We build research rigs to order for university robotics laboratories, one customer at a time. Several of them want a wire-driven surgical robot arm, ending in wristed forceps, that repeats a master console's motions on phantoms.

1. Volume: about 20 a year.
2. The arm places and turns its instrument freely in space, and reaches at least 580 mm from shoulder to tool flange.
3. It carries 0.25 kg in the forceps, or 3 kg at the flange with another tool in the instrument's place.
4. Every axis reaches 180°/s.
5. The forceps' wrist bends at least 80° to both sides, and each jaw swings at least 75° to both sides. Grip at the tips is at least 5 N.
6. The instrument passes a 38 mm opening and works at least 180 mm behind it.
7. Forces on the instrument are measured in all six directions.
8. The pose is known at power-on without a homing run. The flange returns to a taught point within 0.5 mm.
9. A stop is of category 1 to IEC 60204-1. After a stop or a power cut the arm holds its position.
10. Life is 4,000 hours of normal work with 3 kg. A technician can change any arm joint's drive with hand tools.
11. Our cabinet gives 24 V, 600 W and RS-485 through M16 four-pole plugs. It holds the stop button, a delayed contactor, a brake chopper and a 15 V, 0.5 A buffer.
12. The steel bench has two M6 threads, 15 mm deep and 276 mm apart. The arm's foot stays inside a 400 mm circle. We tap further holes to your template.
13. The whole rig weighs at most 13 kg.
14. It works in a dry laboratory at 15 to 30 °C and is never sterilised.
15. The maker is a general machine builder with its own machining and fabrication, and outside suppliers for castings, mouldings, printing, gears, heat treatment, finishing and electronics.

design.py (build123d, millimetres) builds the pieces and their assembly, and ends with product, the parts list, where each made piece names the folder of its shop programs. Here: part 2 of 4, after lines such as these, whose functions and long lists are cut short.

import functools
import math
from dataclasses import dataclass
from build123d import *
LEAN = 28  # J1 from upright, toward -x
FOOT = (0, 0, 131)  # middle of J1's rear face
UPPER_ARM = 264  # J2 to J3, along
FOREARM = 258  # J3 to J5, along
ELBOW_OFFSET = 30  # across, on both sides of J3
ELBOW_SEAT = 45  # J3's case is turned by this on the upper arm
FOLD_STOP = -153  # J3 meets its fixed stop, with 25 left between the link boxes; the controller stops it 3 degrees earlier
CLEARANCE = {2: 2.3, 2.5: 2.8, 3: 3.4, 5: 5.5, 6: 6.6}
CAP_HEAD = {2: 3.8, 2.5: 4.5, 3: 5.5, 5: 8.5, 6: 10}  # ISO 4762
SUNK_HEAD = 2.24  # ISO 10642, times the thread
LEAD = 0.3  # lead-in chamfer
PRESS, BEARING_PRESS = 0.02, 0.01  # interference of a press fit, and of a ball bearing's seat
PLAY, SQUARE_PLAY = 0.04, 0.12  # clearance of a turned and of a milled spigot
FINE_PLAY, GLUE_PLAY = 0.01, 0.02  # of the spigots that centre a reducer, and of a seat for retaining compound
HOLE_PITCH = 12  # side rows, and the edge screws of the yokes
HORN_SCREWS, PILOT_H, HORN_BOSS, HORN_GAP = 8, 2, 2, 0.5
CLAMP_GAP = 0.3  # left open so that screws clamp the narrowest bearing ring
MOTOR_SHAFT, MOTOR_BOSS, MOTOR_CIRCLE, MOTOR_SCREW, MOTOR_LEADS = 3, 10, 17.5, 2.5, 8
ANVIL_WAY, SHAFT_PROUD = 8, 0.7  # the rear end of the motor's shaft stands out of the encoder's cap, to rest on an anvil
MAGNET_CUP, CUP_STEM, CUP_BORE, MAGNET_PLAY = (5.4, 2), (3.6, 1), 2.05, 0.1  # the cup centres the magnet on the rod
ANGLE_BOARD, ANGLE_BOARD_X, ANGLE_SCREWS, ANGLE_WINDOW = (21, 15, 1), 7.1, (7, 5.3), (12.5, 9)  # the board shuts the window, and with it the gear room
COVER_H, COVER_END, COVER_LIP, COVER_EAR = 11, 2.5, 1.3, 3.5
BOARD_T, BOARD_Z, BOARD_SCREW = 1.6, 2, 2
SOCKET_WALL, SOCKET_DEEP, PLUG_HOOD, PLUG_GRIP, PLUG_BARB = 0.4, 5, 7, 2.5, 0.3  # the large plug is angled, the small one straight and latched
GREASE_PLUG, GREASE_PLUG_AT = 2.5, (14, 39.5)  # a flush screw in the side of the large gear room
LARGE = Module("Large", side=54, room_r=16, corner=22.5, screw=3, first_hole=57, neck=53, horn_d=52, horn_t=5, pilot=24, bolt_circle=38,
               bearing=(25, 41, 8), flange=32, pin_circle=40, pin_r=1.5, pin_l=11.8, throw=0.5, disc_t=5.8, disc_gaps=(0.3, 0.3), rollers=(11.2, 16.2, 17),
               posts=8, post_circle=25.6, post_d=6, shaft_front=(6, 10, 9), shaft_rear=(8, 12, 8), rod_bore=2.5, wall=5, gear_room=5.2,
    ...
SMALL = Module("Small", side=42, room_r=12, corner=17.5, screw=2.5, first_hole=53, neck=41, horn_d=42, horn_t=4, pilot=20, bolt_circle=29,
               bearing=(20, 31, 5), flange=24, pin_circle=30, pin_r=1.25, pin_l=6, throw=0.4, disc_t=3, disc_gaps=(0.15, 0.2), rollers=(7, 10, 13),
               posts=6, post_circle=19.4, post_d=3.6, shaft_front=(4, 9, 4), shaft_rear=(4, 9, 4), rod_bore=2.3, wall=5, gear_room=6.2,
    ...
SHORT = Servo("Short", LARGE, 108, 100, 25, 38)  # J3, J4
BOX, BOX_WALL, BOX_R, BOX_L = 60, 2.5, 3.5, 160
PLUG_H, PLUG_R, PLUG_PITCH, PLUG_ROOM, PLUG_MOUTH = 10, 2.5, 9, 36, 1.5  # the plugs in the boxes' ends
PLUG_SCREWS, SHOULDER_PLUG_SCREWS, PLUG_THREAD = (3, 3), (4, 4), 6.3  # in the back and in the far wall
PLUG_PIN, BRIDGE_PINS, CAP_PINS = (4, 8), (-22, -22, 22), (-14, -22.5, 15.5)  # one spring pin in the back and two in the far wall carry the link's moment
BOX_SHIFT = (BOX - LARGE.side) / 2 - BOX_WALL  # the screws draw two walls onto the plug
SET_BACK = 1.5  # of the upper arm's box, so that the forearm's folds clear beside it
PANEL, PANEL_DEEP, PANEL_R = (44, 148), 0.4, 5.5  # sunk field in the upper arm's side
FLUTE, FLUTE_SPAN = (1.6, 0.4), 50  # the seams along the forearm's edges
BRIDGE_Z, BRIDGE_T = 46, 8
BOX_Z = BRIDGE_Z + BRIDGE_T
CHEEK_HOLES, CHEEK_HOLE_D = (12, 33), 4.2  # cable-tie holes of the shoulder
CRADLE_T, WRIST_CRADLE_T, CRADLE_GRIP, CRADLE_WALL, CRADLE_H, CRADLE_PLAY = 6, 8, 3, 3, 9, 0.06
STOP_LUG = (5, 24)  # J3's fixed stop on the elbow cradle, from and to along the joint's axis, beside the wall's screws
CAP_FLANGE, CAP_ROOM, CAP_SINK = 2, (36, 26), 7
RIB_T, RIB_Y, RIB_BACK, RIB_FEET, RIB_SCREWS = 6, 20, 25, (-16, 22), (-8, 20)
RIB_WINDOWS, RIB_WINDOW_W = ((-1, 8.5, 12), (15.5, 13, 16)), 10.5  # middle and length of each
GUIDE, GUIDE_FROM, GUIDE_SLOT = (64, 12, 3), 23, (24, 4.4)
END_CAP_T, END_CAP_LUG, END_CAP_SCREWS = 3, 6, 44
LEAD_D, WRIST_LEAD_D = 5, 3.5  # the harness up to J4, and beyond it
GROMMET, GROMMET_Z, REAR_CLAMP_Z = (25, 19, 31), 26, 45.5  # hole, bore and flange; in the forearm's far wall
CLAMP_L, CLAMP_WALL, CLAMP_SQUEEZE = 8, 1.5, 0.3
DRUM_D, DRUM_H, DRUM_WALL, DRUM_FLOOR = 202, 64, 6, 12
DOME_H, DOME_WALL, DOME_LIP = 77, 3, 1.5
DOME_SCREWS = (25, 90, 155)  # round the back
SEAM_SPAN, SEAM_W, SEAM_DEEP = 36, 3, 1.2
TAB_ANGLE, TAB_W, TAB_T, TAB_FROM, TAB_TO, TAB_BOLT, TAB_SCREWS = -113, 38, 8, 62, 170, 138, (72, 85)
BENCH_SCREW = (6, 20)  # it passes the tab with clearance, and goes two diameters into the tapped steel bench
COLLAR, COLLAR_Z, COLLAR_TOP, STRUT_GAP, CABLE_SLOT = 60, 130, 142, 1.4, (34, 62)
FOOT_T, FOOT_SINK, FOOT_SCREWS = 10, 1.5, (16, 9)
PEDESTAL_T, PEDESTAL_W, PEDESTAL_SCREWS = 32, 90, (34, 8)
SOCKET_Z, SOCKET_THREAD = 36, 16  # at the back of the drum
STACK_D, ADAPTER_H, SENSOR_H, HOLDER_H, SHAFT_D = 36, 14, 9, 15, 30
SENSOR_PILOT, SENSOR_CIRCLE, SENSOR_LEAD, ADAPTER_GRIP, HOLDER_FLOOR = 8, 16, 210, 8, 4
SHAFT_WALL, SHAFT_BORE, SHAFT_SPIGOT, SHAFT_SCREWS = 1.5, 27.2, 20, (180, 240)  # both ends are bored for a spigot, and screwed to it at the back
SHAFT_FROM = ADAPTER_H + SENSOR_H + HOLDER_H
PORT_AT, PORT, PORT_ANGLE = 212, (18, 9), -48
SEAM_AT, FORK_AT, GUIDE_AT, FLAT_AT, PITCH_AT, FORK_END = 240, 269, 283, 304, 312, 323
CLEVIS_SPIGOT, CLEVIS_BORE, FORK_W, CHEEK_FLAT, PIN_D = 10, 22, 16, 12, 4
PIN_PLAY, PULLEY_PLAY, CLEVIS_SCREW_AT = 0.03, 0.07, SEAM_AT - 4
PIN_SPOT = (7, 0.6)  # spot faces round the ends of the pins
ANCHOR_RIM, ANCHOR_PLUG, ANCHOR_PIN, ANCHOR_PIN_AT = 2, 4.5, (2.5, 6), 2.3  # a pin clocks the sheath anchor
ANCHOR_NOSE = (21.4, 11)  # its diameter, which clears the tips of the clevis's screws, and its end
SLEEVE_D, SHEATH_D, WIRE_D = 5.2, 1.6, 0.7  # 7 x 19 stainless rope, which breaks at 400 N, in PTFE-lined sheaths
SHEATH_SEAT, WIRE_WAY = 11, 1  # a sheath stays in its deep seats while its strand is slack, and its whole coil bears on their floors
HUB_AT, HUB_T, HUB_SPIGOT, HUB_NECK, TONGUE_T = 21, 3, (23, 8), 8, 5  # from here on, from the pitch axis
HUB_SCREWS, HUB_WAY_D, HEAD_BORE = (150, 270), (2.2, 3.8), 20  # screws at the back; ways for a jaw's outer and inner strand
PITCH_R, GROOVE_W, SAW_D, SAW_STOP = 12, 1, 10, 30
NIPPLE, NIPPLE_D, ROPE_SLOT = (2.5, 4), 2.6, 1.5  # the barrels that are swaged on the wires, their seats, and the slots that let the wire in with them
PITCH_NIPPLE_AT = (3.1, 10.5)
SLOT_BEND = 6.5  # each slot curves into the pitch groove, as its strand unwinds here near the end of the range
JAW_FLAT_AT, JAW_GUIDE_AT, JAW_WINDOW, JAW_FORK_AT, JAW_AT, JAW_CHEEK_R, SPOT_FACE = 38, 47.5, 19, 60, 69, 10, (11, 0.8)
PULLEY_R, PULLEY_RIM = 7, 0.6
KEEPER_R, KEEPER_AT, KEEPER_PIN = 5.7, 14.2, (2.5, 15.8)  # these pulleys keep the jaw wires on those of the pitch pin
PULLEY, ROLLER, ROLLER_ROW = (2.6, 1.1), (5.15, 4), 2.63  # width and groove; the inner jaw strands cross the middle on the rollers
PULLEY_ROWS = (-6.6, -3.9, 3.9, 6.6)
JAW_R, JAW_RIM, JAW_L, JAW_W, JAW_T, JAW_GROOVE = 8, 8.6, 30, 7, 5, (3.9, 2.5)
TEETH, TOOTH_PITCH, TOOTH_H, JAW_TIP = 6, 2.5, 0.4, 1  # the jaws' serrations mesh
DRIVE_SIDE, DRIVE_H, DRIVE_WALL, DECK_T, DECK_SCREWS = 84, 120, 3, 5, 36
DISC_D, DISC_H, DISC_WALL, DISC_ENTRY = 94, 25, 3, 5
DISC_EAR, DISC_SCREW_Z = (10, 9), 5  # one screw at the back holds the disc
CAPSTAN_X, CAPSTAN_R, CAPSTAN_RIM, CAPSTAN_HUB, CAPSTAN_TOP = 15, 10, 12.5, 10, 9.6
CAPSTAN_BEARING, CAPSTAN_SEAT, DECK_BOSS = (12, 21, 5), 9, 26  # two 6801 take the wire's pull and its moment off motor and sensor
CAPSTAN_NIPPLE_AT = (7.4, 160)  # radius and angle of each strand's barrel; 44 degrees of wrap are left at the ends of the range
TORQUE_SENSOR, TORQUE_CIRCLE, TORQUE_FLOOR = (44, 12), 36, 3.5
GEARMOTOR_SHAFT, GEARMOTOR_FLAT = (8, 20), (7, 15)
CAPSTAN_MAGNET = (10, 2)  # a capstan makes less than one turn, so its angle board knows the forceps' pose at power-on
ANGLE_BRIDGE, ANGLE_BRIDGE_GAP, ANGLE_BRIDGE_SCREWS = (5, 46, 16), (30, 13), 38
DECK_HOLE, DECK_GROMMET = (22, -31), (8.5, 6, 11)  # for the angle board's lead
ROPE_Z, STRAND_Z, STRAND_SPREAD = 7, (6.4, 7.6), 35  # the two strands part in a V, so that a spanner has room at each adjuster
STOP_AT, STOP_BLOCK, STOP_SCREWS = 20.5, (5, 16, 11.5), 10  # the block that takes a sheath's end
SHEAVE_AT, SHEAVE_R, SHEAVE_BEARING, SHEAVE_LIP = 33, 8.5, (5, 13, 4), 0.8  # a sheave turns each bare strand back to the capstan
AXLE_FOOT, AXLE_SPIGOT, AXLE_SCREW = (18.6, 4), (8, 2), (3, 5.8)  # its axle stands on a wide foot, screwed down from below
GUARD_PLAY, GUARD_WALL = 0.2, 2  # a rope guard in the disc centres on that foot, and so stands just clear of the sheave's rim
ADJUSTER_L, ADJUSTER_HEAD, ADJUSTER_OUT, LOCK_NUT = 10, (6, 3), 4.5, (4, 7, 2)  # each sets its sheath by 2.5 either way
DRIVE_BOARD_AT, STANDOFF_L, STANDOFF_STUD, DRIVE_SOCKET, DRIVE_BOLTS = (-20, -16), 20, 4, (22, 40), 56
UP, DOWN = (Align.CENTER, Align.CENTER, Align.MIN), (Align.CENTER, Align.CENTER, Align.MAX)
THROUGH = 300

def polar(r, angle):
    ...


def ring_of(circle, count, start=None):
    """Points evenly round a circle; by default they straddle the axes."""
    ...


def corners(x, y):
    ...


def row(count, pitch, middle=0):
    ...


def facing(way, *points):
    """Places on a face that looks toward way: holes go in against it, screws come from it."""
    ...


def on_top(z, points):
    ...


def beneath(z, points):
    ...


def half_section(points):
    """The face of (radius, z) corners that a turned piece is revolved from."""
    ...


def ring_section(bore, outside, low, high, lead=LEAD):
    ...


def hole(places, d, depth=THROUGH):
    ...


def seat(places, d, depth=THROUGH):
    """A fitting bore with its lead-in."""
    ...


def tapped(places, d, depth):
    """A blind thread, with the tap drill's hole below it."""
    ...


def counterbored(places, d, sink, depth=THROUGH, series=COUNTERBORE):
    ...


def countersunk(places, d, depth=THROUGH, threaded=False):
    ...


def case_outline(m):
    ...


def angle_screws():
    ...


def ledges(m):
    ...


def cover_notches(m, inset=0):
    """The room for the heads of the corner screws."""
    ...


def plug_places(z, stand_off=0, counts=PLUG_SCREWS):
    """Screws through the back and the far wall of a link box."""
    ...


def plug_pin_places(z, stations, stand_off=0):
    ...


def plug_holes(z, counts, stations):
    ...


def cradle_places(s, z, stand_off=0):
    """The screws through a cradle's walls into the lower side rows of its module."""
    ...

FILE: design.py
def make_cradle(s, floor, on_horn):
    """The channel that a pitch module lies in, along y. z = 0 is its underside."""
    m = s.size
    near, far = min(s.span / 2 - s.side_holes[-1] - 6, -LARGE.horn_d / 2), LARGE.horn_d / 2
    with BuildPart() as cradle:
        with BuildSketch():
            with Locations((0, (near + far) / 2)):
                RectangleRounded(m.side + 2 * CRADLE_WALL, far - near, 1)
        extrude(amount=floor + CRADLE_H)
        with Locations((0, 0, floor)):
            Box(m.side + CRADLE_PLAY, THROUGH, CRADLE_H, align=UP, mode=Mode.SUBTRACT)
        for place in cradle_places(s, floor):
            hole([place], CLEARANCE[m.screw], CRADLE_WALL)
        if on_horn:
            seat(beneath(0, [(0, 0)]), LARGE.pilot)
            counterbored(on_top(floor, ring_of(LARGE.bolt_circle, HORN_SCREWS)), 3, floor - CRADLE_GRIP)
        else:
            counterbored(on_top(floor, rib_heads()), 3, floor - CRADLE_GRIP)
            folded, wall = Pos(0, 0, floor + m.side / 2) * Rot(0, FOLD_STOP + ELBOW_SEAT, 0), m.side / 2 + CRADLE_WALL
            inner, outer = (((p := (folded * Pos(ELBOW_OFFSET - m.side / 2, 0, BRIDGE_Z + z)).position).X, p.Z) for z in (0, BRIDGE_T - 2))
            with BuildSketch(Plane.XZ.offset(-STOP_LUG[1])):  # the lug's slanted top meets the side of the elbow bridge
                Polygon((outer[0], 11), (-wall - 10, 0), (1 - wall, 0), (1 - wall, floor + CRADLE_H - 1), inner, outer, align=None)
            extrude(amount=STOP_LUG[1] - STOP_LUG[0])
            with Locations((inner[0], s.span / 2 - GREASE_PLUG_AT[1], floor + CRADLE_H + 0.5)):
                Box(30, 7, 20, align=UP, mode=Mode.SUBTRACT)  # a key's way to the grease plug
    return cradle.part


def make_link_box(forearm):
    """z = 0 is the end on the bridge."""
    with BuildPart() as box:
        with BuildSketch():
            RectangleRounded(BOX, BOX, BOX_R)
            RectangleRounded(BOX - 2 * BOX_WALL, BOX - 2 * BOX_WALL, BOX_R - BOX_WALL, mode=Mode.SUBTRACT)
        extrude(amount=BOX_L)
        centred = Pos(BOX_SHIFT, BOX_SHIFT)
        places = plug_places(PLUG_H / 2, BOX_WALL, PLUG_SCREWS if forearm else SHOULDER_PLUG_SCREWS)
        pins = plug_pin_places(PLUG_H / 2, BRIDGE_PINS, BOX_WALL)
        if forearm:
            with BuildSketch():
                with PolarLocations(BOX / 2, 4):
                    with GridLocations(0, FLUTE_SPAN, 1, 2):
                        Rectangle(2 * FLUTE[1], FLUTE[0])
            extrude(amount=BOX_L, mode=Mode.SUBTRACT)
            places += roll_places()
            with BuildSketch(Plane.XZ.offset(-BOX / 2)):
                with Locations((0, ROLL_HORN - BOX_Z - SHORT.cover_z - 4.5)):
                    RectangleRounded(LARGE.window + 2, 12, 3.5)
                with Locations((0, GROMMET_Z)):
                    Circle(GROMMET[0] / 2)
            extrude(amount=BOX_WALL, mode=Mode.SUBTRACT)  # J4's sockets and the harness's way out
            hole([centred * REAR_CLAMP * p for p in clamp_places(LARGE, 0)], 2.3, BOX_WALL + 1)
            hole([Pos(0, 0, BOX_L) * p for p in end_cap_places()], 2.4, BOX_WALL + 1)
        else:
            places += plug_places(BOX_L - PLUG_H / 2, BOX_WALL)
            pins += plug_pin_places(BOX_L - PLUG_H / 2, CAP_PINS, BOX_WALL)
            hole(facing((-1, 0, 0), *[(-BOX / 2, y, BOX_L - PLUG_H / 2) for y in row(2, 32)]), CHEEK_HOLE_D, BOX_WALL)
            with BuildSketch(Plane.XZ.offset(BOX / 2)):
                with Locations((0, BOX_L / 2)):
                    RectangleRounded(*PANEL, PANEL_R)
            extrude(amount=-PANEL_DEEP, mode=Mode.SUBTRACT)
        hole([centred * p for p in places], CLEARANCE[3], BOX_WALL + 1)
        hole([centred * p for p in pins], PLUG_PIN[0], BOX_WALL + 1)
    return box.part


ROLL_HORN = FOREARM - SMALL.side / 2 - WRIST_CRADLE_T  # J4's horn, from J3
REAR_CLAMP = Pos(0, LARGE.side / 2 + BOX_WALL, REAR_CLAMP_Z) * Rot(0, 0, 90)  # between the grommet and J4's sockets


def roll_places():
    """The screws that hold J4 against the forearm's far wall."""
    return facing((0, 1, 0), *[(x, LARGE.side / 2 + BOX_WALL, ROLL_HORN - BOX_Z - z) for z in SHORT.side_holes for x in row(2, 2 * LARGE.corner)])


def end_cap_places():
    """Two screws through the forearm's far wall hold its cap."""
    return facing((0, 1, 0), *[(x, BOX / 2, -END_CAP_LUG / 2) for x in row(2, END_CAP_SCREWS)])


def make_forearm_cap():
    with BuildPart() as cap:
        with BuildSketch():
            RectangleRounded(BOX, BOX, BOX_R)
        extrude(amount=END_CAP_T)
        with BuildSketch():
            with Locations((0, 0.25)):
                RectangleRounded(BOX - 2 * BOX_WALL - 0.5, BOX - 2 * BOX_WALL - 0.5, BOX_R - BOX_WALL)
            Rectangle(BOX, BOX / 2, mode=Mode.SUBTRACT)
            Rectangle(BOX / 2, BOX, mode=Mode.SUBTRACT)
        extrude(amount=-END_CAP_LUG)
        hole(on_top(END_CAP_T, [(BOX_SHIFT, BOX_SHIFT)]), LARGE.neck + 1.2)
        hole(end_cap_places(), 1.7, 8)
    return cap.part


def rib_feet():
    return [(x, way * RIB_Y) for x in RIB_FEET for way in (1, -1)]


def rib_heads():
    return [(x, way * RIB_Y) for x in RIB_SCREWS for way in (1, -1)]


def make_upper_arm_cap():
    """z = 0 lies on the end of the box."""
    with BuildPart() as cap:
        with BuildSketch():
            with Locations((-BOX_SHIFT, -BOX_SHIFT)):
                RectangleRounded(BOX, BOX, BOX_R)
        extrude(amount=CAP_FLANGE)
        with BuildSketch():
            RectangleRounded(LARGE.side, LARGE.side, PLUG_R)
        extrude(amount=-PLUG_H)
        with BuildSketch():
            RectangleRounded(*CAP_ROOM, 6)
        extrude(amount=PLUG_H, both=True, mode=Mode.SUBTRACT)
        counterbored(beneath(-PLUG_H, rib_feet()), 3, CAP_SINK)
        plug_holes(-PLUG_H / 2, PLUG_SCREWS, CAP_PINS)
    return cap.part


RIB_Z = BOX_Z + BOX_L + CAP_FLANGE
ELBOW_CRADLE = Pos(-ELBOW_OFFSET, 0, UPPER_ARM) * Rot(0, -ELBOW_SEAT, 0) * Pos(0, 0, -LARGE.side / 2 - CRADLE_T)  # in the upper arm


def make_elbow_rib():
    """Lies flat: y = 0 stands on the upper arm's cap, and the slanted edge carries J3's cradle."""
    on_slope = lambda x: ((p := (ELBOW_CRADLE * Pos(x, 0, 0)).position).X, p.Z - RIB_Z)
    toe, crest, back = on_slope(-LARGE.side / 2 + 1), on_slope(LARGE.side / 2), LARGE.side / 2
    with BuildPart() as rib:
        with BuildSketch() as outline:
            Polygon((toe[0], 0), (back, 0), (back, RIB_BACK), crest, toe, align=None)
            fillet(outline.vertices().sort_by_distance((back, RIB_BACK, 0))[0], 10)
            for x, y, length in RIB_WINDOWS:
                with Locations((x, y)):
                    SlotOverall(length, RIB_WINDOW_W, rotation=90, mode=Mode.SUBTRACT)
        extrude(amount=RIB_T / 2, both=True)
        tapped(facing((0, -1, 0), *[(x + SET_BACK, 0, 0) for x in RIB_FEET]), 3, 6)
        tapped(facing((*polar(1, 90 + ELBOW_SEAT), 0), *[(*on_slope(x), 0) for x in RIB_SCREWS]), 3, 6)
    return rib.part


def guide_screws():
    return [(z - GUIDE_FROM, 0) for z in (SHORT.side_holes[0], SHORT.side_holes[-1])]


def make_cable_guide():
    """A slotted bar that the leads of a tool can be tied to."""
    with BuildPart() as guide:
        with BuildSketch():
            with Locations((GUIDE[0] / 2, 0)):
                RectangleRounded(*GUIDE[:2], 1)
            with Locations((GUIDE_SLOT[0] / 2 + 4, 0)):
                SlotOverall(*GUIDE_SLOT, mode=Mode.SUBTRACT)
        extrude(amount=GUIDE[2])
        hole(on_top(GUIDE[2], guide_screws()), CLEARANCE[3])
    return guide.part


def clamp_places(m, lift=None):
    """A cable clamp's two screws, in a side row of its module."""
    return facing((1, 0, 0), *[(m.screw if lift is None else lift, -m.corner, z) for z in (0, HOLE_PITCH)])


def make_cable_clamp(m):
    """Relieves a module's plugs: the leads snap into it, and are squeezed. It lies on x = 0, with its rear screw at z = 0."""
    d = LEAD_D if m is LARGE else WRIST_LEAD_D
    bores, half = [(m.lead_y, d), (-m.lead_y, d), *[(0, WRIST_LEAD_D)] * (m is LARGE)], m.lead_y + d / 2 + CLAMP_WALL
    with BuildPart() as clamp:
        with BuildSketch(Plane.YZ):
            with Locations((half, HOLE_PITCH / 2)):
                RectangleRounded(half + m.corner + m.screw + 0.5, HOLE_PITCH + 2 * m.screw + 1, m.screw, align=(Align.MAX, Align.CENTER))
        extrude(amount=m.screw)
        with BuildSketch(Plane.XY.offset((HOLE_PITCH - CLAMP_L) / 2)) as jaws:
            Rectangle(m.lead_h + 0.6 * d, 2 * half, align=(Align.MIN, Align.CENTER))
            fillet(jaws.vertices().group_by(Axis.X)[-1], 2)
            for y, lead in bores:
                with Locations((m.lead_h, y)):
                    Circle((lead - CLAMP_SQUEEZE) / 2, mode=Mode.SUBTRACT)
                    Polygon((0, -0.25 * lead), (d, -0.6 * lead), (d, 0.6 * lead), (0, 0.25 * lead), align=None, mode=Mode.SUBTRACT)
        extrude(amount=CLAMP_L)
        hole(clamp_places(m), CLEARANCE[m.screw], m.screw)
    return clamp.part


# ================================================================ base
STRUT = Pos(*FOOT) * Rot(0, -LEAN, 0)  # J1's rear face; z is its axis
DOME_SCREW_R = (DRUM_D - DRUM_WALL) / 2


def drum_section():
    r, inside = DRUM_D / 2, DRUM_D / 2 - DRUM_WALL
    return [(0, DRUM_FLOOR), (inside, DRUM_FLOOR, 1), (inside, DRUM_H, 0.5), (r, DRUM_H, 1), (r, 0, 0.5), (0, 0)]


def tab_screws():
    return [polar(r, TAB_ANGLE + turn) for turn in (0, 180) for r in TAB_SCREWS]


def make_base_drum():
    with BuildPart() as drum:
        revolve(half_section(drum_section()), Axis.Z)
        with BuildSketch():
            with PolarLocations((TAB_FROM + TAB_TO) / 2, 2, TAB_ANGLE):
                RectangleRounded(TAB_TO - TAB_FROM + 0.4, TAB_W + 0.4, 6)
        extrude(amount=TAB_T, mode=Mode.SUBTRACT)
        hole(beneath(TAB_T, tab_screws()), CLEARANCE[5], DRUM_FLOOR - TAB_T)
        counterbored(beneath(0, corners(*PEDESTAL_SCREWS)), 6, 6.5, DRUM_FLOOR)
        tapped(on_top(DRUM_H, [polar(DOME_SCREW_R, a) for a in DOME_SCREWS]), 3, 6)
        hole(facing((0, 1, 0), (0, DRUM_D / 2, SOCKET_Z)), SOCKET_THREAD, 2 * DRUM_WALL)
    return drum.part


def make_foot_tab():
    """x is measured from the drum's axis."""
    with BuildPart() as tab:
        with BuildSketch() as outline:
            with Locations(((TAB_FROM + TAB_TO) / 2, 0)):
                Rectangle(TAB_TO - TAB_FROM, TAB_W)
            fillet(outline.vertices().group_by(Axis.X)[0], 6)
            fillet(outline.vertices().group_by(Axis.X)[-1], 1)
        extrude(amount=TAB_T)
        hole(on_top(TAB_T, [(x, 0) for x in TAB_SCREWS]), 5)
        hole(on_top(TAB_T, [(TAB_BOLT, 0)]), CLEARANCE[BENCH_SCREW[0]])
    return tab.part


def make_pedestal():
    """Lies flat: y = 0 stands on the drum's floor, and the slanted head carries the foot plate."""
    at = lambda x, z=0: ((p := (STRUT * Pos(x, 0, -FOOT_T - z)).position).X, p.Z - DRUM_FLOOR)
    half = LARGE.side / 2
    with BuildPart() as pedestal:
        with BuildSketch():
            Polygon((-PEDESTAL_W / 2, 0), (PEDESTAL_W / 2, 0), (PEDESTAL_W / 2, 20), at(half, 16), at(half), at(-half), (-PEDESTAL_W / 2, 20), align=None)
            with Locations((2, 52)):
                SlotOverall(66, 38, rotation=90, mode=Mode.SUBTRACT)
        extrude(amount=PEDESTAL_T / 2, both=True)
        tapped(facing((0, -1, 0), *[(x, 0, z) for x, z in corners(*PEDESTAL_SCREWS)]), 6, 12)
        tapped(facing((*polar(1, 90 + LEAN), 0), *[(*at(x), z) for x, z in corners(*FOOT_SCREWS)]), 5, 10)
    return pedestal.part


def make_foot_plate():
    """z = 0 is J1's rear face. The module stands on four lugs, which fill its cover's notches and so take its torque."""
    with BuildPart() as plate:
        extrude(case_outline(LARGE).moved(Pos(0, 0, -FOOT_T)), FOOT_T + COVER_H - COVER_EAR, dir=(0, 0, 1))
        with BuildSketch(Plane.XY.offset(-CLAMP_GAP)):
            Rectangle(LARGE.side, LARGE.side)
            add(cover_notches(LARGE, CRADLE_PLAY / 2), mode=Mode.SUBTRACT)
        extrude(amount=COVER_H, mode=Mode.SUBTRACT)
        hole(on_top(0, [(0, 0)]), LARGE.shoulder + 1)
        counterbored(on_top(0, corners(*FOOT_SCREWS)), 5, 5.5)
        counterbored(beneath(-FOOT_T, corners(LARGE.corner, LARGE.corner)), 3, FOOT_SINK)
    return plate.part


def dome_section(inset):
    with BuildSketch(Plane.XZ, mode=Mode.PRIVATE) as quarter:
        Ellipse(DRUM_D / 2 - inset, DOME_H - inset)
        Rectangle(DRUM_D, DRUM_D, align=(Align.MIN, Align.MIN), mode=Mode.INTERSECT)
    return quarter.sketch


COLLAR_X = FOOT[0] - ((COLLAR_Z + COLLAR_TOP) / 2 - FOOT[2]) * math.tan(math.radians(LEAN))


def round_strut(side, low, high, origin_z):
    """A square prism that leans with the strut, between two levels above origin_z."""
    with BuildPart(mode=Mode.PRIVATE) as prism:
        with Locations(Pos(0, 0, -origin_z) * STRUT):
            Box(side, side, THROUGH)
        with Locations((0, 0, low)):
            Box(THROUGH, THROUGH, high - low, align=UP, mode=Mode.INTERSECT)
    return prism.part


def make_dome():
    """z = 0 lies on the drum."""
    screws, inside, seat_z = [polar(DOME_SCREW_R, a) for a in DOME_SCREWS], DRUM_D / 2 - DRUM_WALL, COLLAR_Z - DRUM_H
    with BuildPart() as seams:
        revolve(dome_section(-1), Axis.Z)
        revolve(dome_section(SEAM_DEEP), Axis.Z, mode=Mode.SUBTRACT)
        with BuildSketch():
            with PolarLocations(SEAM_SPAN / 2, 2, TAB_ANGLE + 90):
                Rectangle(SEAM_W, 2 * DRUM_D)
        extrude(amount=DRUM_D, mode=Mode.INTERSECT)
    with BuildPart() as room:
        revolve(dome_section(DOME_WALL), Axis.Z)
        add(round_strut(COLLAR + 2 * DOME_WALL, seat_z - DOME_WALL, DOME_H + 1, DRUM_H), mode=Mode.SUBTRACT)
        with Locations(*screws):
            Cylinder(6, DOME_H, align=UP, mode=Mode.SUBTRACT)
    with BuildPart() as dome:
        revolve(dome_section(0), Axis.Z)
        add(room.part, mode=Mode.SUBTRACT)
        revolve(half_section([(inside - 3, 3), (inside + 3.5, 3), (inside + 3.5, 0), (inside - 0.3, 0), (inside - 0.3, -DOME_LIP, 0.5), (inside - 3, -DOME_LIP)]), Axis.Z)
        add(seams.part, mode=Mode.SUBTRACT)
        add(round_strut(COLLAR + 0.4, seat_z, DOME_H + 1, DRUM_H), mode=Mode.SUBTRACT)
        add(round_strut(LARGE.side + 2 * STRUT_GAP, DOME_H / 2, DOME_H + 1, DRUM_H), mode=Mode.SUBTRACT)
        with BuildSketch(Plane.XY.offset(DOME_H)):
            with Locations((COLLAR_X, CABLE_SLOT[1] / 2)):
                RectangleRounded(*CABLE_SLOT, 8)
        extrude(amount=-DOME_H / 2, mode=Mode.SUBTRACT)  # J1's plugs
        hole(on_top(DOME_H, screws), 6.4, DOME_H - 5)
        hole(on_top(5, screws), CLEARANCE[3], 5)
    return dome.part


def make_collar():
    """z = 0 lies in the dome's recess; it is open at the back for J1's plugs."""
    with BuildPart() as collar:
        add(round_strut(COLLAR, 0, COLLAR_TOP - COLLAR_Z, COLLAR_Z))
        add(round_strut(LARGE.side + 0.8, -1, DOME_H, COLLAR_Z), mode=Mode.SUBTRACT)
        with Locations((COLLAR_X, COLLAR / 2, 0)):
            Box(CABLE_SLOT[0], 20, 100, mode=Mode.SUBTRACT)
    return collar.part


# ================================================================ instrument
def sensor_screws(side):
    """Three screws hold the sensor to each adapter: side 1 toward the arm, -1 toward the shaft."""
    return ring_of(SENSOR_CIRCLE, 3, 90 * side)


def sensor_adapter_section():
    pilot = (SENSOR_PILOT - PLAY) / 2
    return [(0, ADAPTER_H + 1.5), (pilot, ADAPTER_H + 1.5, LEAD), (pilot, ADAPTER_H), (STACK_D / 2, ADAPTER_H, 0.5), (STACK_D / 2, 0, 0.5),
            (SMALL.pilot / 2, 0, LEAD), (SMALL.pilot / 2, 4), (0, 4)]


def make_sensor_adapter():
    with BuildPart() as adapter:
        revolve(half_section(sensor_adapter_section()), Axis.Z)
        counterbored(on_top(ADAPTER_H, ring_of(SMALL.bolt_circle, HORN_SCREWS)), SMALL.screw, ADAPTER_H - ADAPTER_GRIP)
        tapped(on_top(ADAPTER_H, sensor_screws(1)), 3, 6)
    return adapter.part


def shaft_adapter_section():
    pilot, spigot, end = (SENSOR_PILOT - PLAY) / 2, (SHAFT_BORE - PLAY) / 2, HOLDER_H + SHAFT_SPIGOT
    return [(0, HOLDER_FLOOR), (CLEVIS_BORE / 2, HOLDER_FLOOR), (CLEVIS_BORE / 2, end, LEAD), (spigot, end, LEAD), (spigot, HOLDER_H), (STACK_D / 2, HOLDER_H, 0.5),
            (STACK_D / 2, 0, 0.5), (pilot, 0), (pilot, -1.5, LEAD), (0, -1.5)]


def back_places(stations):
    """The screws at the back of the shaft."""
    return [p for a in SHAFT_SCREWS for p in facing((*polar(1, a), 0), *[(*polar(SHAFT_D / 2, a), z) for z in stations])]


def holder_stations(start):
    return row(2, SHAFT_SPIGOT / 2, start + SHAFT_SPIGOT / 2)


def make_shaft_adapter():
    with BuildPart() as adapter:
        revolve(half_section(shaft_adapter_section()), Axis.Z)
        hole(on_top(HOLDER_FLOOR, sensor_screws(-1)), CLEARANCE[3])
        hole(back_places(holder_stations(HOLDER_H)), 2.5, 6)
    return adapter.part


def shaft_section():
    """z = 0 is the end on the adapter."""
    length, seat_r, inside = SEAM_AT - SHAFT_FROM, SHAFT_BORE / 2, SHAFT_D / 2 - SHAFT_WALL
    near, far = SHAFT_SPIGOT + 0.5, length - CLEVIS_SPIGOT - 0.5
    return [(seat_r, length, LEAD), (SHAFT_D / 2, length, LEAD), (SHAFT_D / 2, 0, LEAD), (seat_r, 0, LEAD), (seat_r, near), (inside, near + 0.5), (inside, far - 0.5), (seat_r, far)]


def make_shaft():
    with BuildPart() as shaft:
        revolve(half_section(shaft_section()), Axis.Z)
        with BuildSketch(Plane.YZ.rotated((0, 0, PORT_ANGLE))):
            with Locations((0, PORT_AT - SHAFT_FROM)):
                SlotOverall(*PORT, rotation=90)
        extrude(amount=SHAFT_D, mode=Mode.SUBTRACT)  # the sheaths leave here
        hole(back_places([*holder_stations(0), CLEVIS_SCREW_AT - SHAFT_FROM]), CLEARANCE[2.5], 4)
    return shaft.part


def proximal_clevis_section():
    """z = 0 lies on the end of the shaft."""
    spigot, end, floor = (SHAFT_BORE - PLAY) / 2, FORK_END - SEAM_AT, FORK_AT - SEAM_AT + 3.5
    return [(0, end), (SHAFT_D / 2, end, 0.5), (SHAFT_D / 2, 0, LEAD), (spigot, 0), (spigot, -CLEVIS_SPIGOT, LEAD), (CLEVIS_BORE / 2, -CLEVIS_SPIGOT, LEAD),
            (CLEVIS_BORE / 2, floor), (0, floor)]


def anchor_pin_place():
    """The pin's outer end, which the shaft covers; z = 0 is the end of the clevis's spigot."""
    return facing((1, 0, 0), (SHAFT_BORE / 2 - 0.2, 0, ANCHOR_PIN_AT))[0]

def make_proximal_clevis():
    pins = (SHAFT_D / 2, GUIDE_AT - SEAM_AT), (CHEEK_FLAT, PITCH_AT - SEAM_AT)
    with BuildPart() as clevis:
        revolve(half_section(proximal_clevis_section()), Axis.Z)
        with BuildSketch(Plane.XZ):
            with Locations((0, FORK_AT - SEAM_AT + 50)):
                RectangleRounded(FORK_W, 100, 3.2)
            with Locations(*[(way * (CHEEK_FLAT + 10), FLAT_AT - SEAM_AT + 20) for way in (1, -1)]):
                RectangleRounded(20, 40, 3.2)
        extrude(amount=SHAFT_D, both=True, mode=Mode.SUBTRACT)
        for way in (1, -1):
            hole(facing((way, 0, 0), *[(way * x, 0, z) for x, z in pins]), *PIN_SPOT)
        seat(facing((1, 0, 0), *[(x - PIN_SPOT[1], 0, z) for x, z in pins]), PIN_D - 0.01)
        hole(back_places([CLEVIS_SCREW_AT - SEAM_AT]), 2.5, 6)
        hole([Pos(1, 0, -CLEVIS_SPIGOT) * anchor_pin_place()], ANCHOR_PIN[0] - PRESS, ANCHOR_PIN[1])
    return clevis.part


def strand_points():
    """Where the six strands cross the sheath anchor: the pitch pair, then each jaw's."""
    return [(0, 8.6), (0, -8.6), *zip((PULLEY_ROWS[k] for k in (3, 1, 2, 0)), (PULLEY_R - 1, -PULLEY_R, PULLEY_R, 1 - PULLEY_R))]


def sheath_anchor_section():
    """z = 0 lies on the clevis's spigot."""
    plug, rim, nose, end = (CLEVIS_BORE - PLAY) / 2, CLEVIS_BORE / 2 + 1.5, ANCHOR_NOSE[0] / 2, ANCHOR_NOSE[1]
    return [(0, end), (nose, end, LEAD), (nose, ANCHOR_PLUG), (plug, ANCHOR_PLUG - LEAD), (plug, 0), (rim, 0), (rim, -ANCHOR_RIM, LEAD), (0, -ANCHOR_RIM)]


def make_sheath_anchor():
    with BuildPart() as anchor:
        revolve(half_section(sheath_anchor_section()), Axis.Z)
        hole(beneath(-ANCHOR_RIM, strand_points()), WIRE_WAY)
        hole(beneath(-ANCHOR_RIM, strand_points()), SHEATH_D + 0.2, SHEATH_SEAT)
        hole([anchor_pin_place()], ANCHOR_PIN[0] + 0.05, ANCHOR_PIN[1] + 0.5)
    return anchor.part


def pitch_hub_section():
    """z = 0 is the pitch axis."""
    spigot, top = (HUB_SPIGOT[0] - PLAY) / 2, HUB_AT + HUB_T
    return [(0, top + HUB_SPIGOT[1]), (spigot, top + HUB_SPIGOT[1], LEAD), (spigot, top), (SHAFT_D / 2, top, LEAD), (SHAFT_D / 2, -PITCH_R - 1), (0, -PITCH_R - 1)]


def strand_through_hub(outer):
    """Where a strand of the first jaw leaves its keeper pulley, and where it meets its guide pulley or roller."""
    side, wrist_row, jaw_row = (1, PULLEY_ROWS[3], PULLEY_ROWS[3]) if outer else (-1, PULLEY_ROWS[1], ROLLER_ROW - 0.7)
    return Vector(wrist_row, side * KEEPER_R, KEEPER_AT), Vector(side * PULLEY_R, jaw_row, JAW_GUIDE_AT)


def hub_ways(outer):
    """Two holes, which these strands of both jaws pass without touching."""
    low, high = strand_through_hub(outer)
    middle = low + (high - low) * (HUB_AT + (HUB_T + HUB_SPIGOT[1]) / 2 - low.Z) / (high.Z - low.Z)
    return [(way * middle.X, way * middle.Y) for way in (1, -1)]


def hub_screw_places(r):
    """Two countersunk screws clock and hold the distal clevis on the pitch hub."""
    return [facing((*polar(1, a), 0), (*polar(r, a), HUB_AT + HUB_T + HUB_SPIGOT[1] / 2))[0] for a in HUB_SCREWS]


def pitch_nipples(x):
    return facing((1, 0, 0), *[(x, way * PITCH_NIPPLE_AT[0], PITCH_NIPPLE_AT[1]) for way in (1, -1)])


def slot_bend():
    """The centre of a slot's bend, and the angle at which its inner wall runs into the pitch groove's floor."""
    reach, z = PITCH_R - WIRE_D / 2 + ROPE_SLOT / 2 - SLOT_BEND, PITCH_NIPPLE_AT[1] - SLOT_BEND
    return (math.sqrt(reach**2 - z**2), z), math.degrees(math.acos(z / reach))


def make_pitch_hub():
    section, (bend_at, bend_angle) = pitch_hub_section(), slot_bend()
    with BuildPart() as hub:
        revolve(half_section([*section[:4], (SHAFT_D / 2, HUB_AT), (0, HUB_AT)]), Axis.Z)
        with BuildSketch(Plane.YZ) as tongue:
            Circle(PITCH_R + 0.8)
            Rectangle(HUB_NECK, HUB_AT, align=(Align.CENTER, Align.MIN))
            with Locations((0, HUB_AT)):
                Rectangle(2 * HUB_NECK, HUB_T / 2, align=(Align.CENTER, Align.MIN))
            fillet([v for v in tongue.vertices() if abs(abs(v.X) - HUB_NECK / 2) < 0.01], 3.2)
        extrude(amount=TONGUE_T / 2, both=True)
        with BuildSketch(Plane.YZ):  # the pitch wire's groove, as a slitting saw leaves it
            with BuildLine(mode=Mode.PRIVATE) as path:
                CenterArc((0, 0), PITCH_R - WIRE_D / 2 + SAW_D / 2, 90 + SAW_STOP, 180 - SAW_STOP)
            SlotArc(path.line.edge(), SAW_D)
            mirror(about=Plane.YZ)
        extrude(amount=GROOVE_W / 2, both=True, mode=Mode.SUBTRACT)
        seat(facing((1, 0, 0), (TONGUE_T / 2, 0, 0)), PIN_D + PIN_PLAY)
        seat(facing((1, 0, 0), (TONGUE_T / 2, 0, KEEPER_AT)), KEEPER_PIN[0] - PRESS)
        hole(pitch_nipples(TONGUE_T / 2), NIPPLE_D, TONGUE_T)
        with BuildSketch(Plane.YZ.offset(-GROOVE_W / 2)):  # each strand drops in from the side with its barrel; the keeper pulleys then cover both
            with BuildLine(mode=Mode.PRIVATE) as bend:
                CenterArc(bend_at, SLOT_BEND, 90, -bend_angle)
            SlotArc(bend.line.edge(), ROPE_SLOT)
            mirror(about=Plane.YZ)
            with Locations(*[(way * (PITCH_NIPPLE_AT[0] + PITCH_R / 2), PITCH_NIPPLE_AT[1]) for way in (1, -1)]):
                SlotCenterToCenter(PITCH_R, ROPE_SLOT)
        extrude(amount=TONGUE_T, mode=Mode.SUBTRACT)
        for outer, d in zip((True, False), HUB_WAY_D):
            hole(on_top(section[0][1], hub_ways(outer)), d, HUB_T + HUB_SPIGOT[1])
        tapped(hub_screw_places(HUB_SPIGOT[0] / 2), 2.5, 5.5)
    return hub.part


def distal_clevis_section():
    """z = 0 is the pitch axis."""
    start, step, end = HUB_AT + HUB_T, HUB_AT + HUB_T + HUB_SPIGOT[1] + 0.5, JAW_AT + JAW_CHEEK_R + 0.5
    return [(0, end), (SHAFT_D / 2, end), (SHAFT_D / 2, start, LEAD), (HUB_SPIGOT[0] / 2, start, LEAD), (HUB_SPIGOT[0] / 2, step),
            (HEAD_BORE / 2, step), (HEAD_BORE / 2, JAW_FORK_AT + 2.5), (0, JAW_FORK_AT + 2.5)]


def make_distal_clevis():
    with BuildPart() as clevis:
        revolve(half_section(distal_clevis_section()), Axis.Z)
        with BuildSketch(Plane.XZ):  # round-ended cheeks
            toe = polar(JAW_CHEEK_R, 15)
            heel = (SHAFT_D / 2 + 1, toe[1] - (SHAFT_D / 2 + 1 - toe[0]) / math.tan(math.radians(15)))
            with Locations((0, JAW_AT)):
                Circle(JAW_CHEEK_R)
                Polygon(toe, (-toe[0], toe[1]), (-heel[0], heel[1]), (-heel[0], -JAW_AT), (heel[0], -JAW_AT), heel, align=None)
        extrude(amount=SHAFT_D, both=True, mode=Mode.INTERSECT)
        with BuildSketch(Plane.YZ):
            with Locations((0, JAW_GUIDE_AT)):
                RectangleRounded(FORK_W, JAW_WINDOW, 2.2)
            with Locations((0, JAW_FORK_AT + 20)):
                RectangleRounded(FORK_W, 40, 2.2)
            with Locations(*[(way * (CHEEK_FLAT + 10), JAW_FLAT_AT + 30) for way in (1, -1)]):
                RectangleRounded(20, 60, 2.2)
        extrude(amount=SHAFT_D, both=True, mode=Mode.SUBTRACT)
        for way in (1, -1):
            hole(facing((0, way, 0), (0, way * CHEEK_FLAT, JAW_GUIDE_AT)), *SPOT_FACE)
            hole(facing((0, way, 0), (0, way * CHEEK_FLAT, JAW_AT)), *PIN_SPOT)
        seat(facing((0, 1, 0), (0, CHEEK_FLAT - SPOT_FACE[1], JAW_GUIDE_AT), (0, CHEEK_FLAT - PIN_SPOT[1], JAW_AT)), PIN_D - 0.01)
        countersunk(hub_screw_places(SHAFT_D / 2), 2.5, 5)
    return clevis.part


def make_jaw(hand):
    """Its pin is z, the blade runs along y and grips with its face x = 0. hand: 1 or -1; the one has its teeth where the other has its gaps."""
    root, hub_top = JAW_RIM + 1.8, FORK_W / 2 - 0.1
    flanks = [JAW_L - JAW_TIP - k * TOOTH_PITCH / 2 for k in range(2 * TEETH + 1)]
    with BuildPart() as jaw:
        with BuildSketch(Plane.XY.offset(-JAW_W / 2)) as blade:
            with BuildLine():
                Polyline((0, flanks[-1]), (0, 0), (JAW_T, 0), (JAW_T, JAW_L - 8), (JAW_T - 1.5, JAW_L), (0, JAW_L), (0, flanks[0]))
                for k, (start, end) in enumerate(zip(flanks, flanks[1:])):
                    ThreePointArc((0, start), (hand * (-1) ** k * TOOTH_H / 2, (start + end) / 2), (0, end))
            make_face()
            fillet(blade.vertices().group_by(Axis.Y)[-1].sort_by(Axis.X)[-1], 2)
        extrude(amount=JAW_W, dir=(0, 0, 1))
        hole(on_top(0.05, [(0, 0)]), 2 * root)  # room for the other jaw's hub
        with Locations((0, 0, 0.05)):
            Cylinder(JAW_RIM, hub_top - 0.05, align=UP)
        with BuildSketch(Plane.XY.offset(JAW_GROOVE[0])):
            Circle(JAW_RIM + 1)
            Circle(JAW_R - WIRE_D / 2, mode=Mode.SUBTRACT)
        extrude(amount=JAW_GROOVE[1], mode=Mode.SUBTRACT)
        with BuildSketch(Plane.YZ):
            with Locations((JAW_L - 11, 0)):
                SlotOverall(11, 2.8)
        extrude(amount=JAW_T, both=True, mode=Mode.SUBTRACT)  # through the teeth too
        seat(on_top(hub_top, [(0, 0)]) + beneath(0.05, [(0, 0)]), PIN_D + PIN_PLAY)
        with BuildSketch(Plane.XY.offset(JAW_W / 2)):  # the wire's barrel drops in from outside, and its two strands hold it there
            with Locations((0, JAW_R + NIPPLE_D / 2)):
                SlotCenterToCenter(NIPPLE_D, NIPPLE_D, rotation=90)
        extrude(amount=hub_top, mode=Mode.SUBTRACT)
    return jaw.part


def pulley_section(width, groove, r=PULLEY_R, pin_d=PIN_D):
    half = [((pin_d + PULLEY_PLAY) / 2, width / 2, LEAD), (r + PULLEY_RIM, width / 2), (r + PULLEY_RIM, groove / 2), (r - WIRE_D / 2, groove / 2)]
    return half + [(r, -z, *lead) for r, z, *lead in reversed(half)]


def make_pulley(*sizes):
    with BuildPart() as pulley:
        revolve(half_section(pulley_section(*sizes)), Axis.Z)
    return pulley.part


def pulley_spacer_section():
    return ring_section(PIN_D + 0.1, 7, -TONGUE_T / 2, TONGUE_T / 2)


def make_pulley_spacer():
    with BuildPart() as spacer:
        revolve(half_section(pulley_spacer_section()), Axis.Z)
    return spacer.part


# ================================================================ wire drive
# Its x points to the back, where the socket is; z = 0 is the bench.
DECK_Z = DRIVE_H - DECK_T
DECK_SIDE = DRIVE_SIDE - DRIVE_WALL
DRIVE_BOARD = Pos(*DRIVE_BOARD_AT, DECK_Z - STANDOFF_L - BOARD_T) * Rot(0, 0, 90)  # it hangs under the deck
ANGLE_BRIDGE_X = CAPSTAN_X + ANGLE_SCREWS[0]


def ear_outline(clear):
    """The ear that rises from the box's wall through the deck."""
    r = DISC_EAR[0] / 2
    with BuildSketch(mode=Mode.PRIVATE) as ear:
        with Locations((0, DRIVE_SIDE / 2 - DISC_EAR[1] + r)):
            Circle(r + clear)
            Rectangle(2 * (r + clear), DISC_EAR[1] - r, align=(Align.CENTER, Align.MIN))
        Rectangle(DRIVE_SIDE, DRIVE_SIDE, mode=Mode.INTERSECT)
    return ear.sketch


def drive_bolts():
    return on_top(DRIVE_WALL, [(0, y) for y in row(2, DRIVE_BOLTS)])


def make_drive_box():
    room = DRIVE_SIDE - 2 * DRIVE_WALL
    with BuildPart() as box:
        with BuildSketch():
            RectangleRounded(DRIVE_SIDE, DRIVE_SIDE, 1.5)
        extrude(amount=DRIVE_H)
        with Locations((0, 0, DRIVE_WALL)):
            Box(room, room, DRIVE_H, align=UP, mode=Mode.SUBTRACT)
        with Locations((0, 0, DECK_Z)):
            Box(DECK_SIDE + 0.4, DECK_SIDE + 0.4, DECK_T, align=UP, mode=Mode.SUBTRACT)
        with Locations(*[(x, y, DECK_Z) for x, y in corners(DECK_SCREWS, DECK_SCREWS)]):
            Box(room - 2 * DECK_SCREWS + 1, room - 2 * DECK_SCREWS + 1, 16, align=DOWN)
        with BuildSketch(Plane.XY.offset(DECK_Z - 6)):
            add(ear_outline(0))
        extrude(amount=6 + DECK_T + 2 * DISC_SCREW_Z)
        hole(facing((0, 1, 0), (0, DRIVE_SIDE / 2, DRIVE_H + DISC_SCREW_Z)), 2.3, DISC_EAR[1])
        hole(on_top(DECK_Z, corners(DECK_SCREWS, DECK_SCREWS)), 2.3, 10)
        hole(drive_bolts(), CLEARANCE[5])
        hole(facing((1, 0, 0), (DRIVE_SIDE / 2, *DRIVE_SOCKET)), SOCKET_THREAD + 0.4, DRIVE_WALL)
    return box.part


def torque_screws():
    return [(CAPSTAN_X + x, y) for x, y in ring_of(TORQUE_CIRCLE, 4)]


def strand_line(side):
    """On the deck: x runs from the sheaths' entry along a strand, through its adjuster to its sheave."""
    return Rot(0, 0, 180 - side * STRAND_SPREAD)


def stop_screws():
    return [tuple((strand_line(side) * Pos(STOP_AT, y)).position)[:2] for side in (1, -1) for y in row(2, STOP_SCREWS)]


def sheave_place(side):
    return strand_line(side) * Pos(SHEAVE_AT, -side * SHEAVE_R)


def return_sheaves():
    return [tuple(sheave_place(side).position)[:2] for side in (1, -1)]


def standoffs():
    return [tuple((DRIVE_BOARD * Pos(x, y)).position)[:2] for x, y in ledges(SMALL)]


def angle_bridge_screws(x=ANGLE_BRIDGE_X):
    return [(x, y) for y in row(2, ANGLE_BRIDGE_SCREWS)]


def disc_screw():
    return facing((0, 1, 0), (0, DISC_D / 2 - 0.5, DISC_SCREW_Z))


def make_drive_deck():
    """z = 0 is its top."""
    with BuildPart() as deck:
        with BuildSketch():
            RectangleRounded(DECK_SIDE, DECK_SIDE, 1)
            add(ear_outline(0.6), mode=Mode.SUBTRACT)
        extrude(amount=-DECK_T)
        with Locations((CAPSTAN_X, 0)):
            Cylinder(DECK_BOSS / 2, CAPSTAN_HUB, align=DOWN)
        seat(on_top(0, [(CAPSTAN_X, 0)]), CAPSTAN_BEARING[1] - BEARING_PRESS, CAPSTAN_SEAT)
        hole(on_top(0, [(CAPSTAN_X, 0)]), CAPSTAN_BEARING[1] - 2.5)
        counterbored(on_top(0, torque_screws()), 3, 2)
        counterbored(on_top(0, corners(DECK_SCREWS, DECK_SCREWS)), 3, 2.6)
        counterbored(beneath(-DECK_T, stop_screws()), 2.5, 2.7)
        hole(on_top(0, return_sheaves()), AXLE_SPIGOT[0] + 0.1, AXLE_SPIGOT[1] + CLAMP_GAP)
        hole(on_top(0, return_sheaves()), CLEARANCE[AXLE_SCREW[0]])
        hole(on_top(0, angle_bridge_screws()), 2.5)
        hole(on_top(0, standoffs()), BOARD_SCREW)
        hole(on_top(0, [DECK_HOLE]), DECK_GROMMET[0])
    return deck.part


def make_drive_disc():
    """The guard over the capstan; it slides up the sheaths when the wire is set. z = 0 lies on the deck."""
    r, guard_d = DISC_D / 2, AXLE_FOOT[0] + GUARD_PLAY
    guard_r = guard_d / 2 + GUARD_WALL
    with BuildPart() as disc:
        revolve(half_section([(0, DISC_H), (r, DISC_H, 0.8), (r, 0), (r - DISC_WALL, 0), (r - DISC_WALL, DISC_H - DISC_WALL), (0, DISC_H - DISC_WALL)]), Axis.Z)
        with Locations((0, DRIVE_SIDE / 2, 0)):
            Box(DISC_EAR[0], DISC_WALL, 2 * DISC_SCREW_Z, align=(Align.CENTER, Align.MIN, Align.MIN))
        with BuildSketch() as guards:  # half rings on the wall keep the idle strand in its sheave's groove when the pulling one stretches
            Circle(r)
            Circle(r - DISC_WALL, mode=Mode.SUBTRACT)
            with Locations(sheave_place(1), sheave_place(-1)):
                Circle(guard_r)
                Rectangle(guard_r, 2 * guard_r, align=(Align.MAX, Align.CENTER), mode=Mode.SUBTRACT)
            fillet([v for v in guards.vertices() if v.X < 0 and math.isclose(math.hypot(v.X, v.Y), r - DISC_WALL, abs_tol=0.01)], 1)
        extrude(amount=DISC_H - DISC_WALL)
        seat(beneath(0, return_sheaves()), guard_d, DISC_H - DISC_WALL)
        hole(disc_screw(), 3.2, 6)
        hole([Pos(0, 1) * place for place in disc_screw()], 6.4, 1)
        hole(on_top(DISC_H, [(0, 0)]), DISC_ENTRY, DISC_WALL)
    return disc.part


def capstan_section():
    """z = 0 is the deck's top."""
    bore, low, high = GEARMOTOR_FLAT[0] - GEARMOTOR_SHAFT[0] / 2 - 0.1, STRAND_Z[0] - 1, STRAND_Z[1] + 1
    hub, shoulder, pocket, floor = CAPSTAN_BEARING[0] / 2, 2 * CAPSTAN_BEARING[2] - CAPSTAN_SEAT, (CAPSTAN_MAGNET[0] + MAGNET_PLAY) / 2, CAPSTAN_TOP - CAPSTAN_MAGNET[1] / 2
    return [(pocket, CAPSTAN_TOP), (CAPSTAN_RIM, CAPSTAN_TOP, LEAD), (CAPSTAN_RIM, high), (CAPSTAN_R - WIRE_D / 2, high), (CAPSTAN_R - WIRE_D / 2, low), (CAPSTAN_RIM, low),
            (CAPSTAN_RIM, low - 1.5), (hub + 1, low - 1.5), (hub + 1, shoulder), (hub, shoulder), (hub, -CAPSTAN_HUB, LEAD), (bore, -CAPSTAN_HUB), (bore, floor), (pocket, floor)]


def capstan_bore():
    """It slides on the motor's shaft, and is driven by the flat."""
    d = GEARMOTOR_SHAFT[0]
    with BuildSketch(mode=Mode.PRIVATE) as bore:
        Circle(d / 2 + 0.02)
        with Locations((GEARMOTOR_FLAT[0] + 0.02, 0)):
            Rectangle(d, d, mode=Mode.SUBTRACT)
    return bore.sketch


def capstan_nipple(side):
    """The middle of a strand's barrel; x runs along the strand, out to the groove."""
    r, angle = CAPSTAN_NIPPLE_AT
    return Rot(0, 0, -side * angle) * Pos(r, 0, ROPE_Z) * Rot(0, 0, side * 90)


def make_capstan():
    section = capstan_section()
    with BuildPart() as capstan:
        revolve(half_section(section), Axis.Z)
        extrude(capstan_bore(), CAPSTAN_HUB, both=True, mode=Mode.SUBTRACT)
        with Locations(capstan_nipple(1), capstan_nipple(-1)):  # barrel and strand drop in from above; wound under the flange, the strand holds the barrel down
            with Locations((0, 0, -NIPPLE[1] / 2)):
                Cylinder(NIPPLE_D / 2, CAPSTAN_TOP, align=UP, mode=Mode.SUBTRACT)
            with Locations((0, 0, -GROOVE_W / 2)):
                Box(CAPSTAN_RIM, ROPE_SLOT, CAPSTAN_TOP, align=(Align.MIN, Align.CENTER, Align.MIN), mode=Mode.SUBTRACT)
    return capstan.part


ADJUSTER_SEAT = facing((-1, 0, 0), (-STOP_BLOCK[0] / 2, 0, ROPE_Z))[0]  # on the face of a sheath stop that looks toward the sheaths' entry


def adjuster_place(side):
    return strand_line(side) * Pos(STOP_AT, 0) * ADJUSTER_SEAT


def make_sheath_stop():
    with BuildPart() as stop:
        Box(*STOP_BLOCK, align=UP)
        hole([ADJUSTER_SEAT], LOCK_NUT[0])
        tapped(beneath(0, [(0, y) for y in row(2, STOP_SCREWS)]), 2.5, 6.5)
    return stop.part


def sheave_section():
    """z = 0 is the rope's plane; the lip lies on the bearing's outer ring."""
    _, outside, width = SHEAVE_BEARING
    bore, rim, root, groove, top = (outside - BEARING_PRESS) / 2, SHEAVE_R + PULLEY_RIM, SHEAVE_R - WIRE_D / 2, PULLEY[1] / 2, width / 2 + SHEAVE_LIP
    return [(bore - 0.8, top), (rim, top, LEAD), (rim, groove), (root, groove), (root, -groove), (rim, -groove), (rim, -width / 2, LEAD), (bore, -width / 2, LEAD),
            (bore, width / 2), (bore - 0.8, width / 2)]


def make_return_sheave():
    with BuildPart() as sheave:
        revolve(half_section(sheave_section()), Axis.Z)
    return sheave.part


def sheave_axle_section():
    """z = 0 stands on the deck."""
    (bore, _, width), (foot, foot_h), (spigot, spigot_h) = SHEAVE_BEARING, AXLE_FOOT, AXLE_SPIGOT
    journal, shoulder, top = (bore - GLUE_PLAY) / 2, ROPE_Z - width / 2, ROPE_Z + width / 2 + SHEAVE_LIP
    return [(0, top), (journal, top, LEAD), (journal, shoulder), (journal + 1, shoulder), (journal + 1, foot_h), (foot / 2, foot_h, LEAD), (foot / 2, 0), (spigot / 2, 0),
            (spigot / 2, -spigot_h, LEAD), (0, -spigot_h)]


def make_sheave_axle():
    with BuildPart() as axle:
        revolve(half_section(sheave_axle_section()), Axis.Z)
        tapped(beneath(-AXLE_SPIGOT[1], [(0, 0)]), *AXLE_SCREW)
    return axle.part


def make_angle_bridge():
    """Holds an angle board over the capstan's magnet."""
    with BuildPart() as bridge:
        Box(*ANGLE_BRIDGE, align=UP)
        with BuildSketch(Plane.YZ):
            RectangleRounded(ANGLE_BRIDGE_GAP[0], 2 * ANGLE_BRIDGE_GAP[1], 5.5)
        extrude(amount=ANGLE_BRIDGE[0], both=True, mode=Mode.SUBTRACT)
        hole(on_top(ANGLE_BRIDGE[2], angle_bridge_screws(0)), CLEARANCE[2.5])
        hole(on_top(ANGLE_BRIDGE[2], [(0, y) for _, y in angle_screws()]), BOARD_SCREW)
    return bridge.part


# ================================================================ bought parts
def hex_socket(z, across, depth):
    with BuildSketch(Plane.XY.offset(z), mode=Mode.PRIVATE) as socket:
        RegularPolygon(across / 2, 6, major_radius=False)
    extrude(socket.sketch, -depth, mode=Mode.SUBTRACT)


def shank(d, length):
    return [(d / 2, -length, 0.12 * d), (0, -length)]


def make_cap_screw(d, length):
    with BuildPart() as screw:
        revolve(half_section([(0, d), (CAP_HEAD[d] / 2, d, 0.1 * d), (CAP_HEAD[d] / 2, 0), (d / 2, 0), *shank(d, length)]), Axis.Z)
        hex_socket(d, {2: 1.5, 2.5: 2, 3: 2.5, 5: 4, 6: 5}[d], 0.55 * d)
    return screw.part


def make_button_screw(d, length):
    with BuildPart() as screw:
        revolve(half_section([(0, 0.55 * d), (0.42 * d, 0.55 * d), (0.75 * d, 0.34 * d), (0.95 * d, 0.08 * d), (0.95 * d, 0), (d / 2, 0), *shank(d, length)]), Axis.Z)
        hex_socket(0.55 * d, {2.5: 1.5, 3: 2}[d], 0.35 * d)
    return screw.part


def make_countersunk_screw(d, length):
    with BuildPart() as screw:
        revolve(half_section([(0, 0), (SUNK_HEAD * d / 2, 0), (d / 2, -(SUNK_HEAD - 1) * d / 2), *shank(d, length)]), Axis.Z)
        hex_socket(0, 1.5, 0.44 * d)
    return screw.part


def make_tapping_screw(d, length):
    with BuildPart() as screw:
        revolve(half_section([(0, 0.75 * d), (0.95 * d, 0.75 * d, 0.25 * d), (0.95 * d, 0), (d / 2, 0), *shank(d, length)]), Axis.Z)
        with Locations((0, 0, 0.75 * d)):
            Box(d, d / 5, d / 2, align=DOWN, mode=Mode.SUBTRACT)
            Box(d / 5, d, d / 2, align=DOWN, mode=Mode.SUBTRACT)
    return screw.part


def make_pin(d, length):
    with BuildPart() as pin:
        revolve(half_section([(0, length), (d / 2, length, d / 10), (d / 2, 0, d / 10), (0, 0)]), Axis.Z)
    return pin.part


def make_spring_pin(d, length):
    r = (d + PRESS) / 2
    with BuildPart() as pin:
        revolve(half_section([(0.3 * d, length), (r, length, d / 10), (r, 0, d / 10), (0.3 * d, 0)]), Axis.Z)
    return pin.part


def make_shim(bore, outside, thickness):
    with BuildPart() as shim:
        Cylinder(outside / 2, thickness)
        hole(on_top(thickness, [(0, 0)]), bore)
    return shim.part


def make_magnet(d, height):
    with BuildPart() as magnet:
        Cylinder(d / 2, height, align=UP)
    return magnet.part


def plug_nose(m, mode=Mode.ADD):
    """What a plug puts into its socket. x = 0 is the socket's mouth, z = 0 the board."""
    _, width, height = m.socket
    with BuildSketch(Plane.XY.offset(SOCKET_WALL), mode=Mode.PRIVATE) as nose:
        Rectangle(SOCKET_DEEP, width - 2 + PRESS * (m is LARGE and mode is Mode.ADD), align=(Align.MAX, Align.CENTER))
        if m is SMALL:
            half = width / 2 - 1
            Polygon((-4, -half), (-2, -half - PLUG_BARB), (-2, half + PLUG_BARB), (-4, half), align=None)
    extrude(nose.sketch, height - 2 * SOCKET_WALL, mode=mode)


def make_lead_socket(m):
    with BuildPart() as socket:
        Box(*m.socket, align=(Align.MAX, Align.CENTER, Align.MIN))
        plug_nose(m, Mode.SUBTRACT)
    return socket.part


def make_lead_plug(m):
    _, width, height = m.socket
    with BuildPart() as plug:
        plug_nose(m)
        if m is LARGE:
            end = m.side / 2 + m.lead_h + PLUG_HOOD / 2 - m.socket_at[0]
            with BuildSketch(Plane.XY.offset(height / 2)) as hood:
                Rectangle(end, width, align=(Align.MIN, Align.CENTER))
                chamfer(hood.vertices().group_by(Axis.X)[-1], (width - PLUG_HOOD) / 2)
            extrude(amount=PLUG_HOOD / 2, both=True)
        else:
            Box(PLUG_GRIP, width - 1.5, height, align=(Align.MIN, Align.CENTER, Align.MIN))
    return plug.part


def make_nipple():
    """The wire runs through its middle, along x."""
    with BuildPart() as nipple:
        Cylinder(NIPPLE[0] / 2, NIPPLE[1])
        hole(facing((1, 0, 0), (NIPPLE[0], 0, 0)), WIRE_D + 0.1)
    return nipple.part


def make_standoff():
    with BuildPart() as standoff:
        with BuildSketch():
            RegularPolygon(BOARD_SCREW, 6, major_radius=False)
        extrude(amount=STANDOFF_L)
        Cylinder(BOARD_SCREW / 2, STANDOFF_STUD, align=DOWN)
        hole(on_top(STANDOFF_L, [(0, 0)]), BOARD_SCREW, STANDOFF_STUD + 1)
    return standoff.part


def make_ball_bearing_ring(sizes, outer):
    bore, outside, width = sizes
    split, rim = bore / 2 + 0.16 * (outside - bore), outside / 2 - 0.12 * (outside - bore)
    shielded = [(split + 0.05, width - 0.3), (rim, width - 0.3), (rim, width), (outside / 2, width, 0.15), (outside / 2, 0, 0.15), (rim, 0), (rim, 0.3), (split + 0.05, 0.3)]
    with BuildPart() as ring:
        revolve(half_section(shielded if outer else [(bore / 2, width, 0.15), (split, width), (split, 0), (bore / 2, 0, 0.15)]), Axis.Z)
    return ring.part


def make_crossed_roller_ring(m, outer):
    bore, outside, width = m.bearing
    p, h, c = (bore + outside) / 4 - 0.15, 0.26 * width, width / 2
    track = [(p + 0.25, 0), (outside / 2, 0, 0.4), (outside / 2, width, 0.4), (p + 0.25, width), (p + 0.25, c + h), (p + 0.25 + h, c), (p + 0.25, c - h)]
    ridge = [(bore / 2, 0, 0.4), (p - 0.25, 0), (p - 0.25, c - h), (p + 0.2, c - h), (p + 0.2 + h, c), (p + 0.2, c + h), (p - 0.25, c + h), (p - 0.25, width), (bore / 2, width, 0.4)]
    with BuildPart() as ring:
        revolve(half_section(track if outer else ridge), Axis.Z)
    return ring.part


def make_cam_rollers(m):
    """A full row of needles in the large module, caged ones in the small."""
    with BuildPart() as rollers:
        revolve(half_section(ring_section(*m.rollers[:2], -m.disc_t, 0, 0.25)), Axis.Z)
    return rollers.part


def make_o_ring(bore, cord):
    with BuildPart() as ring:
        Torus((bore + cord) / 2, cord / 2)
    return ring.part


def make_needle_cup(bore, outside, width):
    r, lip = bore / 2, bore / 2 + 0.3
    with BuildPart() as cup:
        revolve(half_section([(lip, width), (outside / 2, width, 0.4), (outside / 2, 0, 0.4), (lip, 0), (lip, 0.7), (r, 0.7), (r, width - 0.7), (lip, width - 0.7)]), Axis.Z)
    return cup.part


def motor_length(s):
    return math.floor(round(s.cover_z - s.size.motor_z - 1, 1))


def make_motor_stator(s):
    """Can, winding, end shields and the encoder's cap; z = 0 is the mounting face."""
    r, back, hub = s.size.motor_d / 2, -motor_length(s), MOTOR_SHAFT / 2 + 0.03
    with BuildPart() as stator:
        revolve(half_section([(hub, 1.5), (MOTOR_BOSS / 2, 1.5, LEAD), (MOTOR_BOSS / 2, 0), (r, 0, LEAD), (r, back + 4), (r - 1, back + 4), (r - 1, back, 0.5), (ANVIL_WAY / 2, back),
                              (ANVIL_WAY / 2, back + 2), (hub, back + 2), (hub, back + 7), (0.6 * r, back + 7), (0.6 * r, -5), (hub, -5)]), Axis.Z)
        hole(on_top(0, ring_of(MOTOR_CIRCLE, 2, 0)), MOTOR_SCREW, 4)
    return stator.part


def make_motor_rotor(s):
    m, back, shaft = s.size, -motor_length(s), MOTOR_SHAFT / 2
    r, tip = 0.3 * m.motor_d - 0.4, m.motor_z - m.wheel_z
    with BuildPart() as rotor:
        revolve(half_section([(0, tip), (shaft + 0.005, tip, 0.2), (shaft + 0.005, -5.1), (r, -5.1), (r, back + 7.1), (shaft, back + 7.1), (shaft, back - SHAFT_PROUD, 0.2), (0, back - SHAFT_PROUD)]), Axis.Z)
    return rotor.part
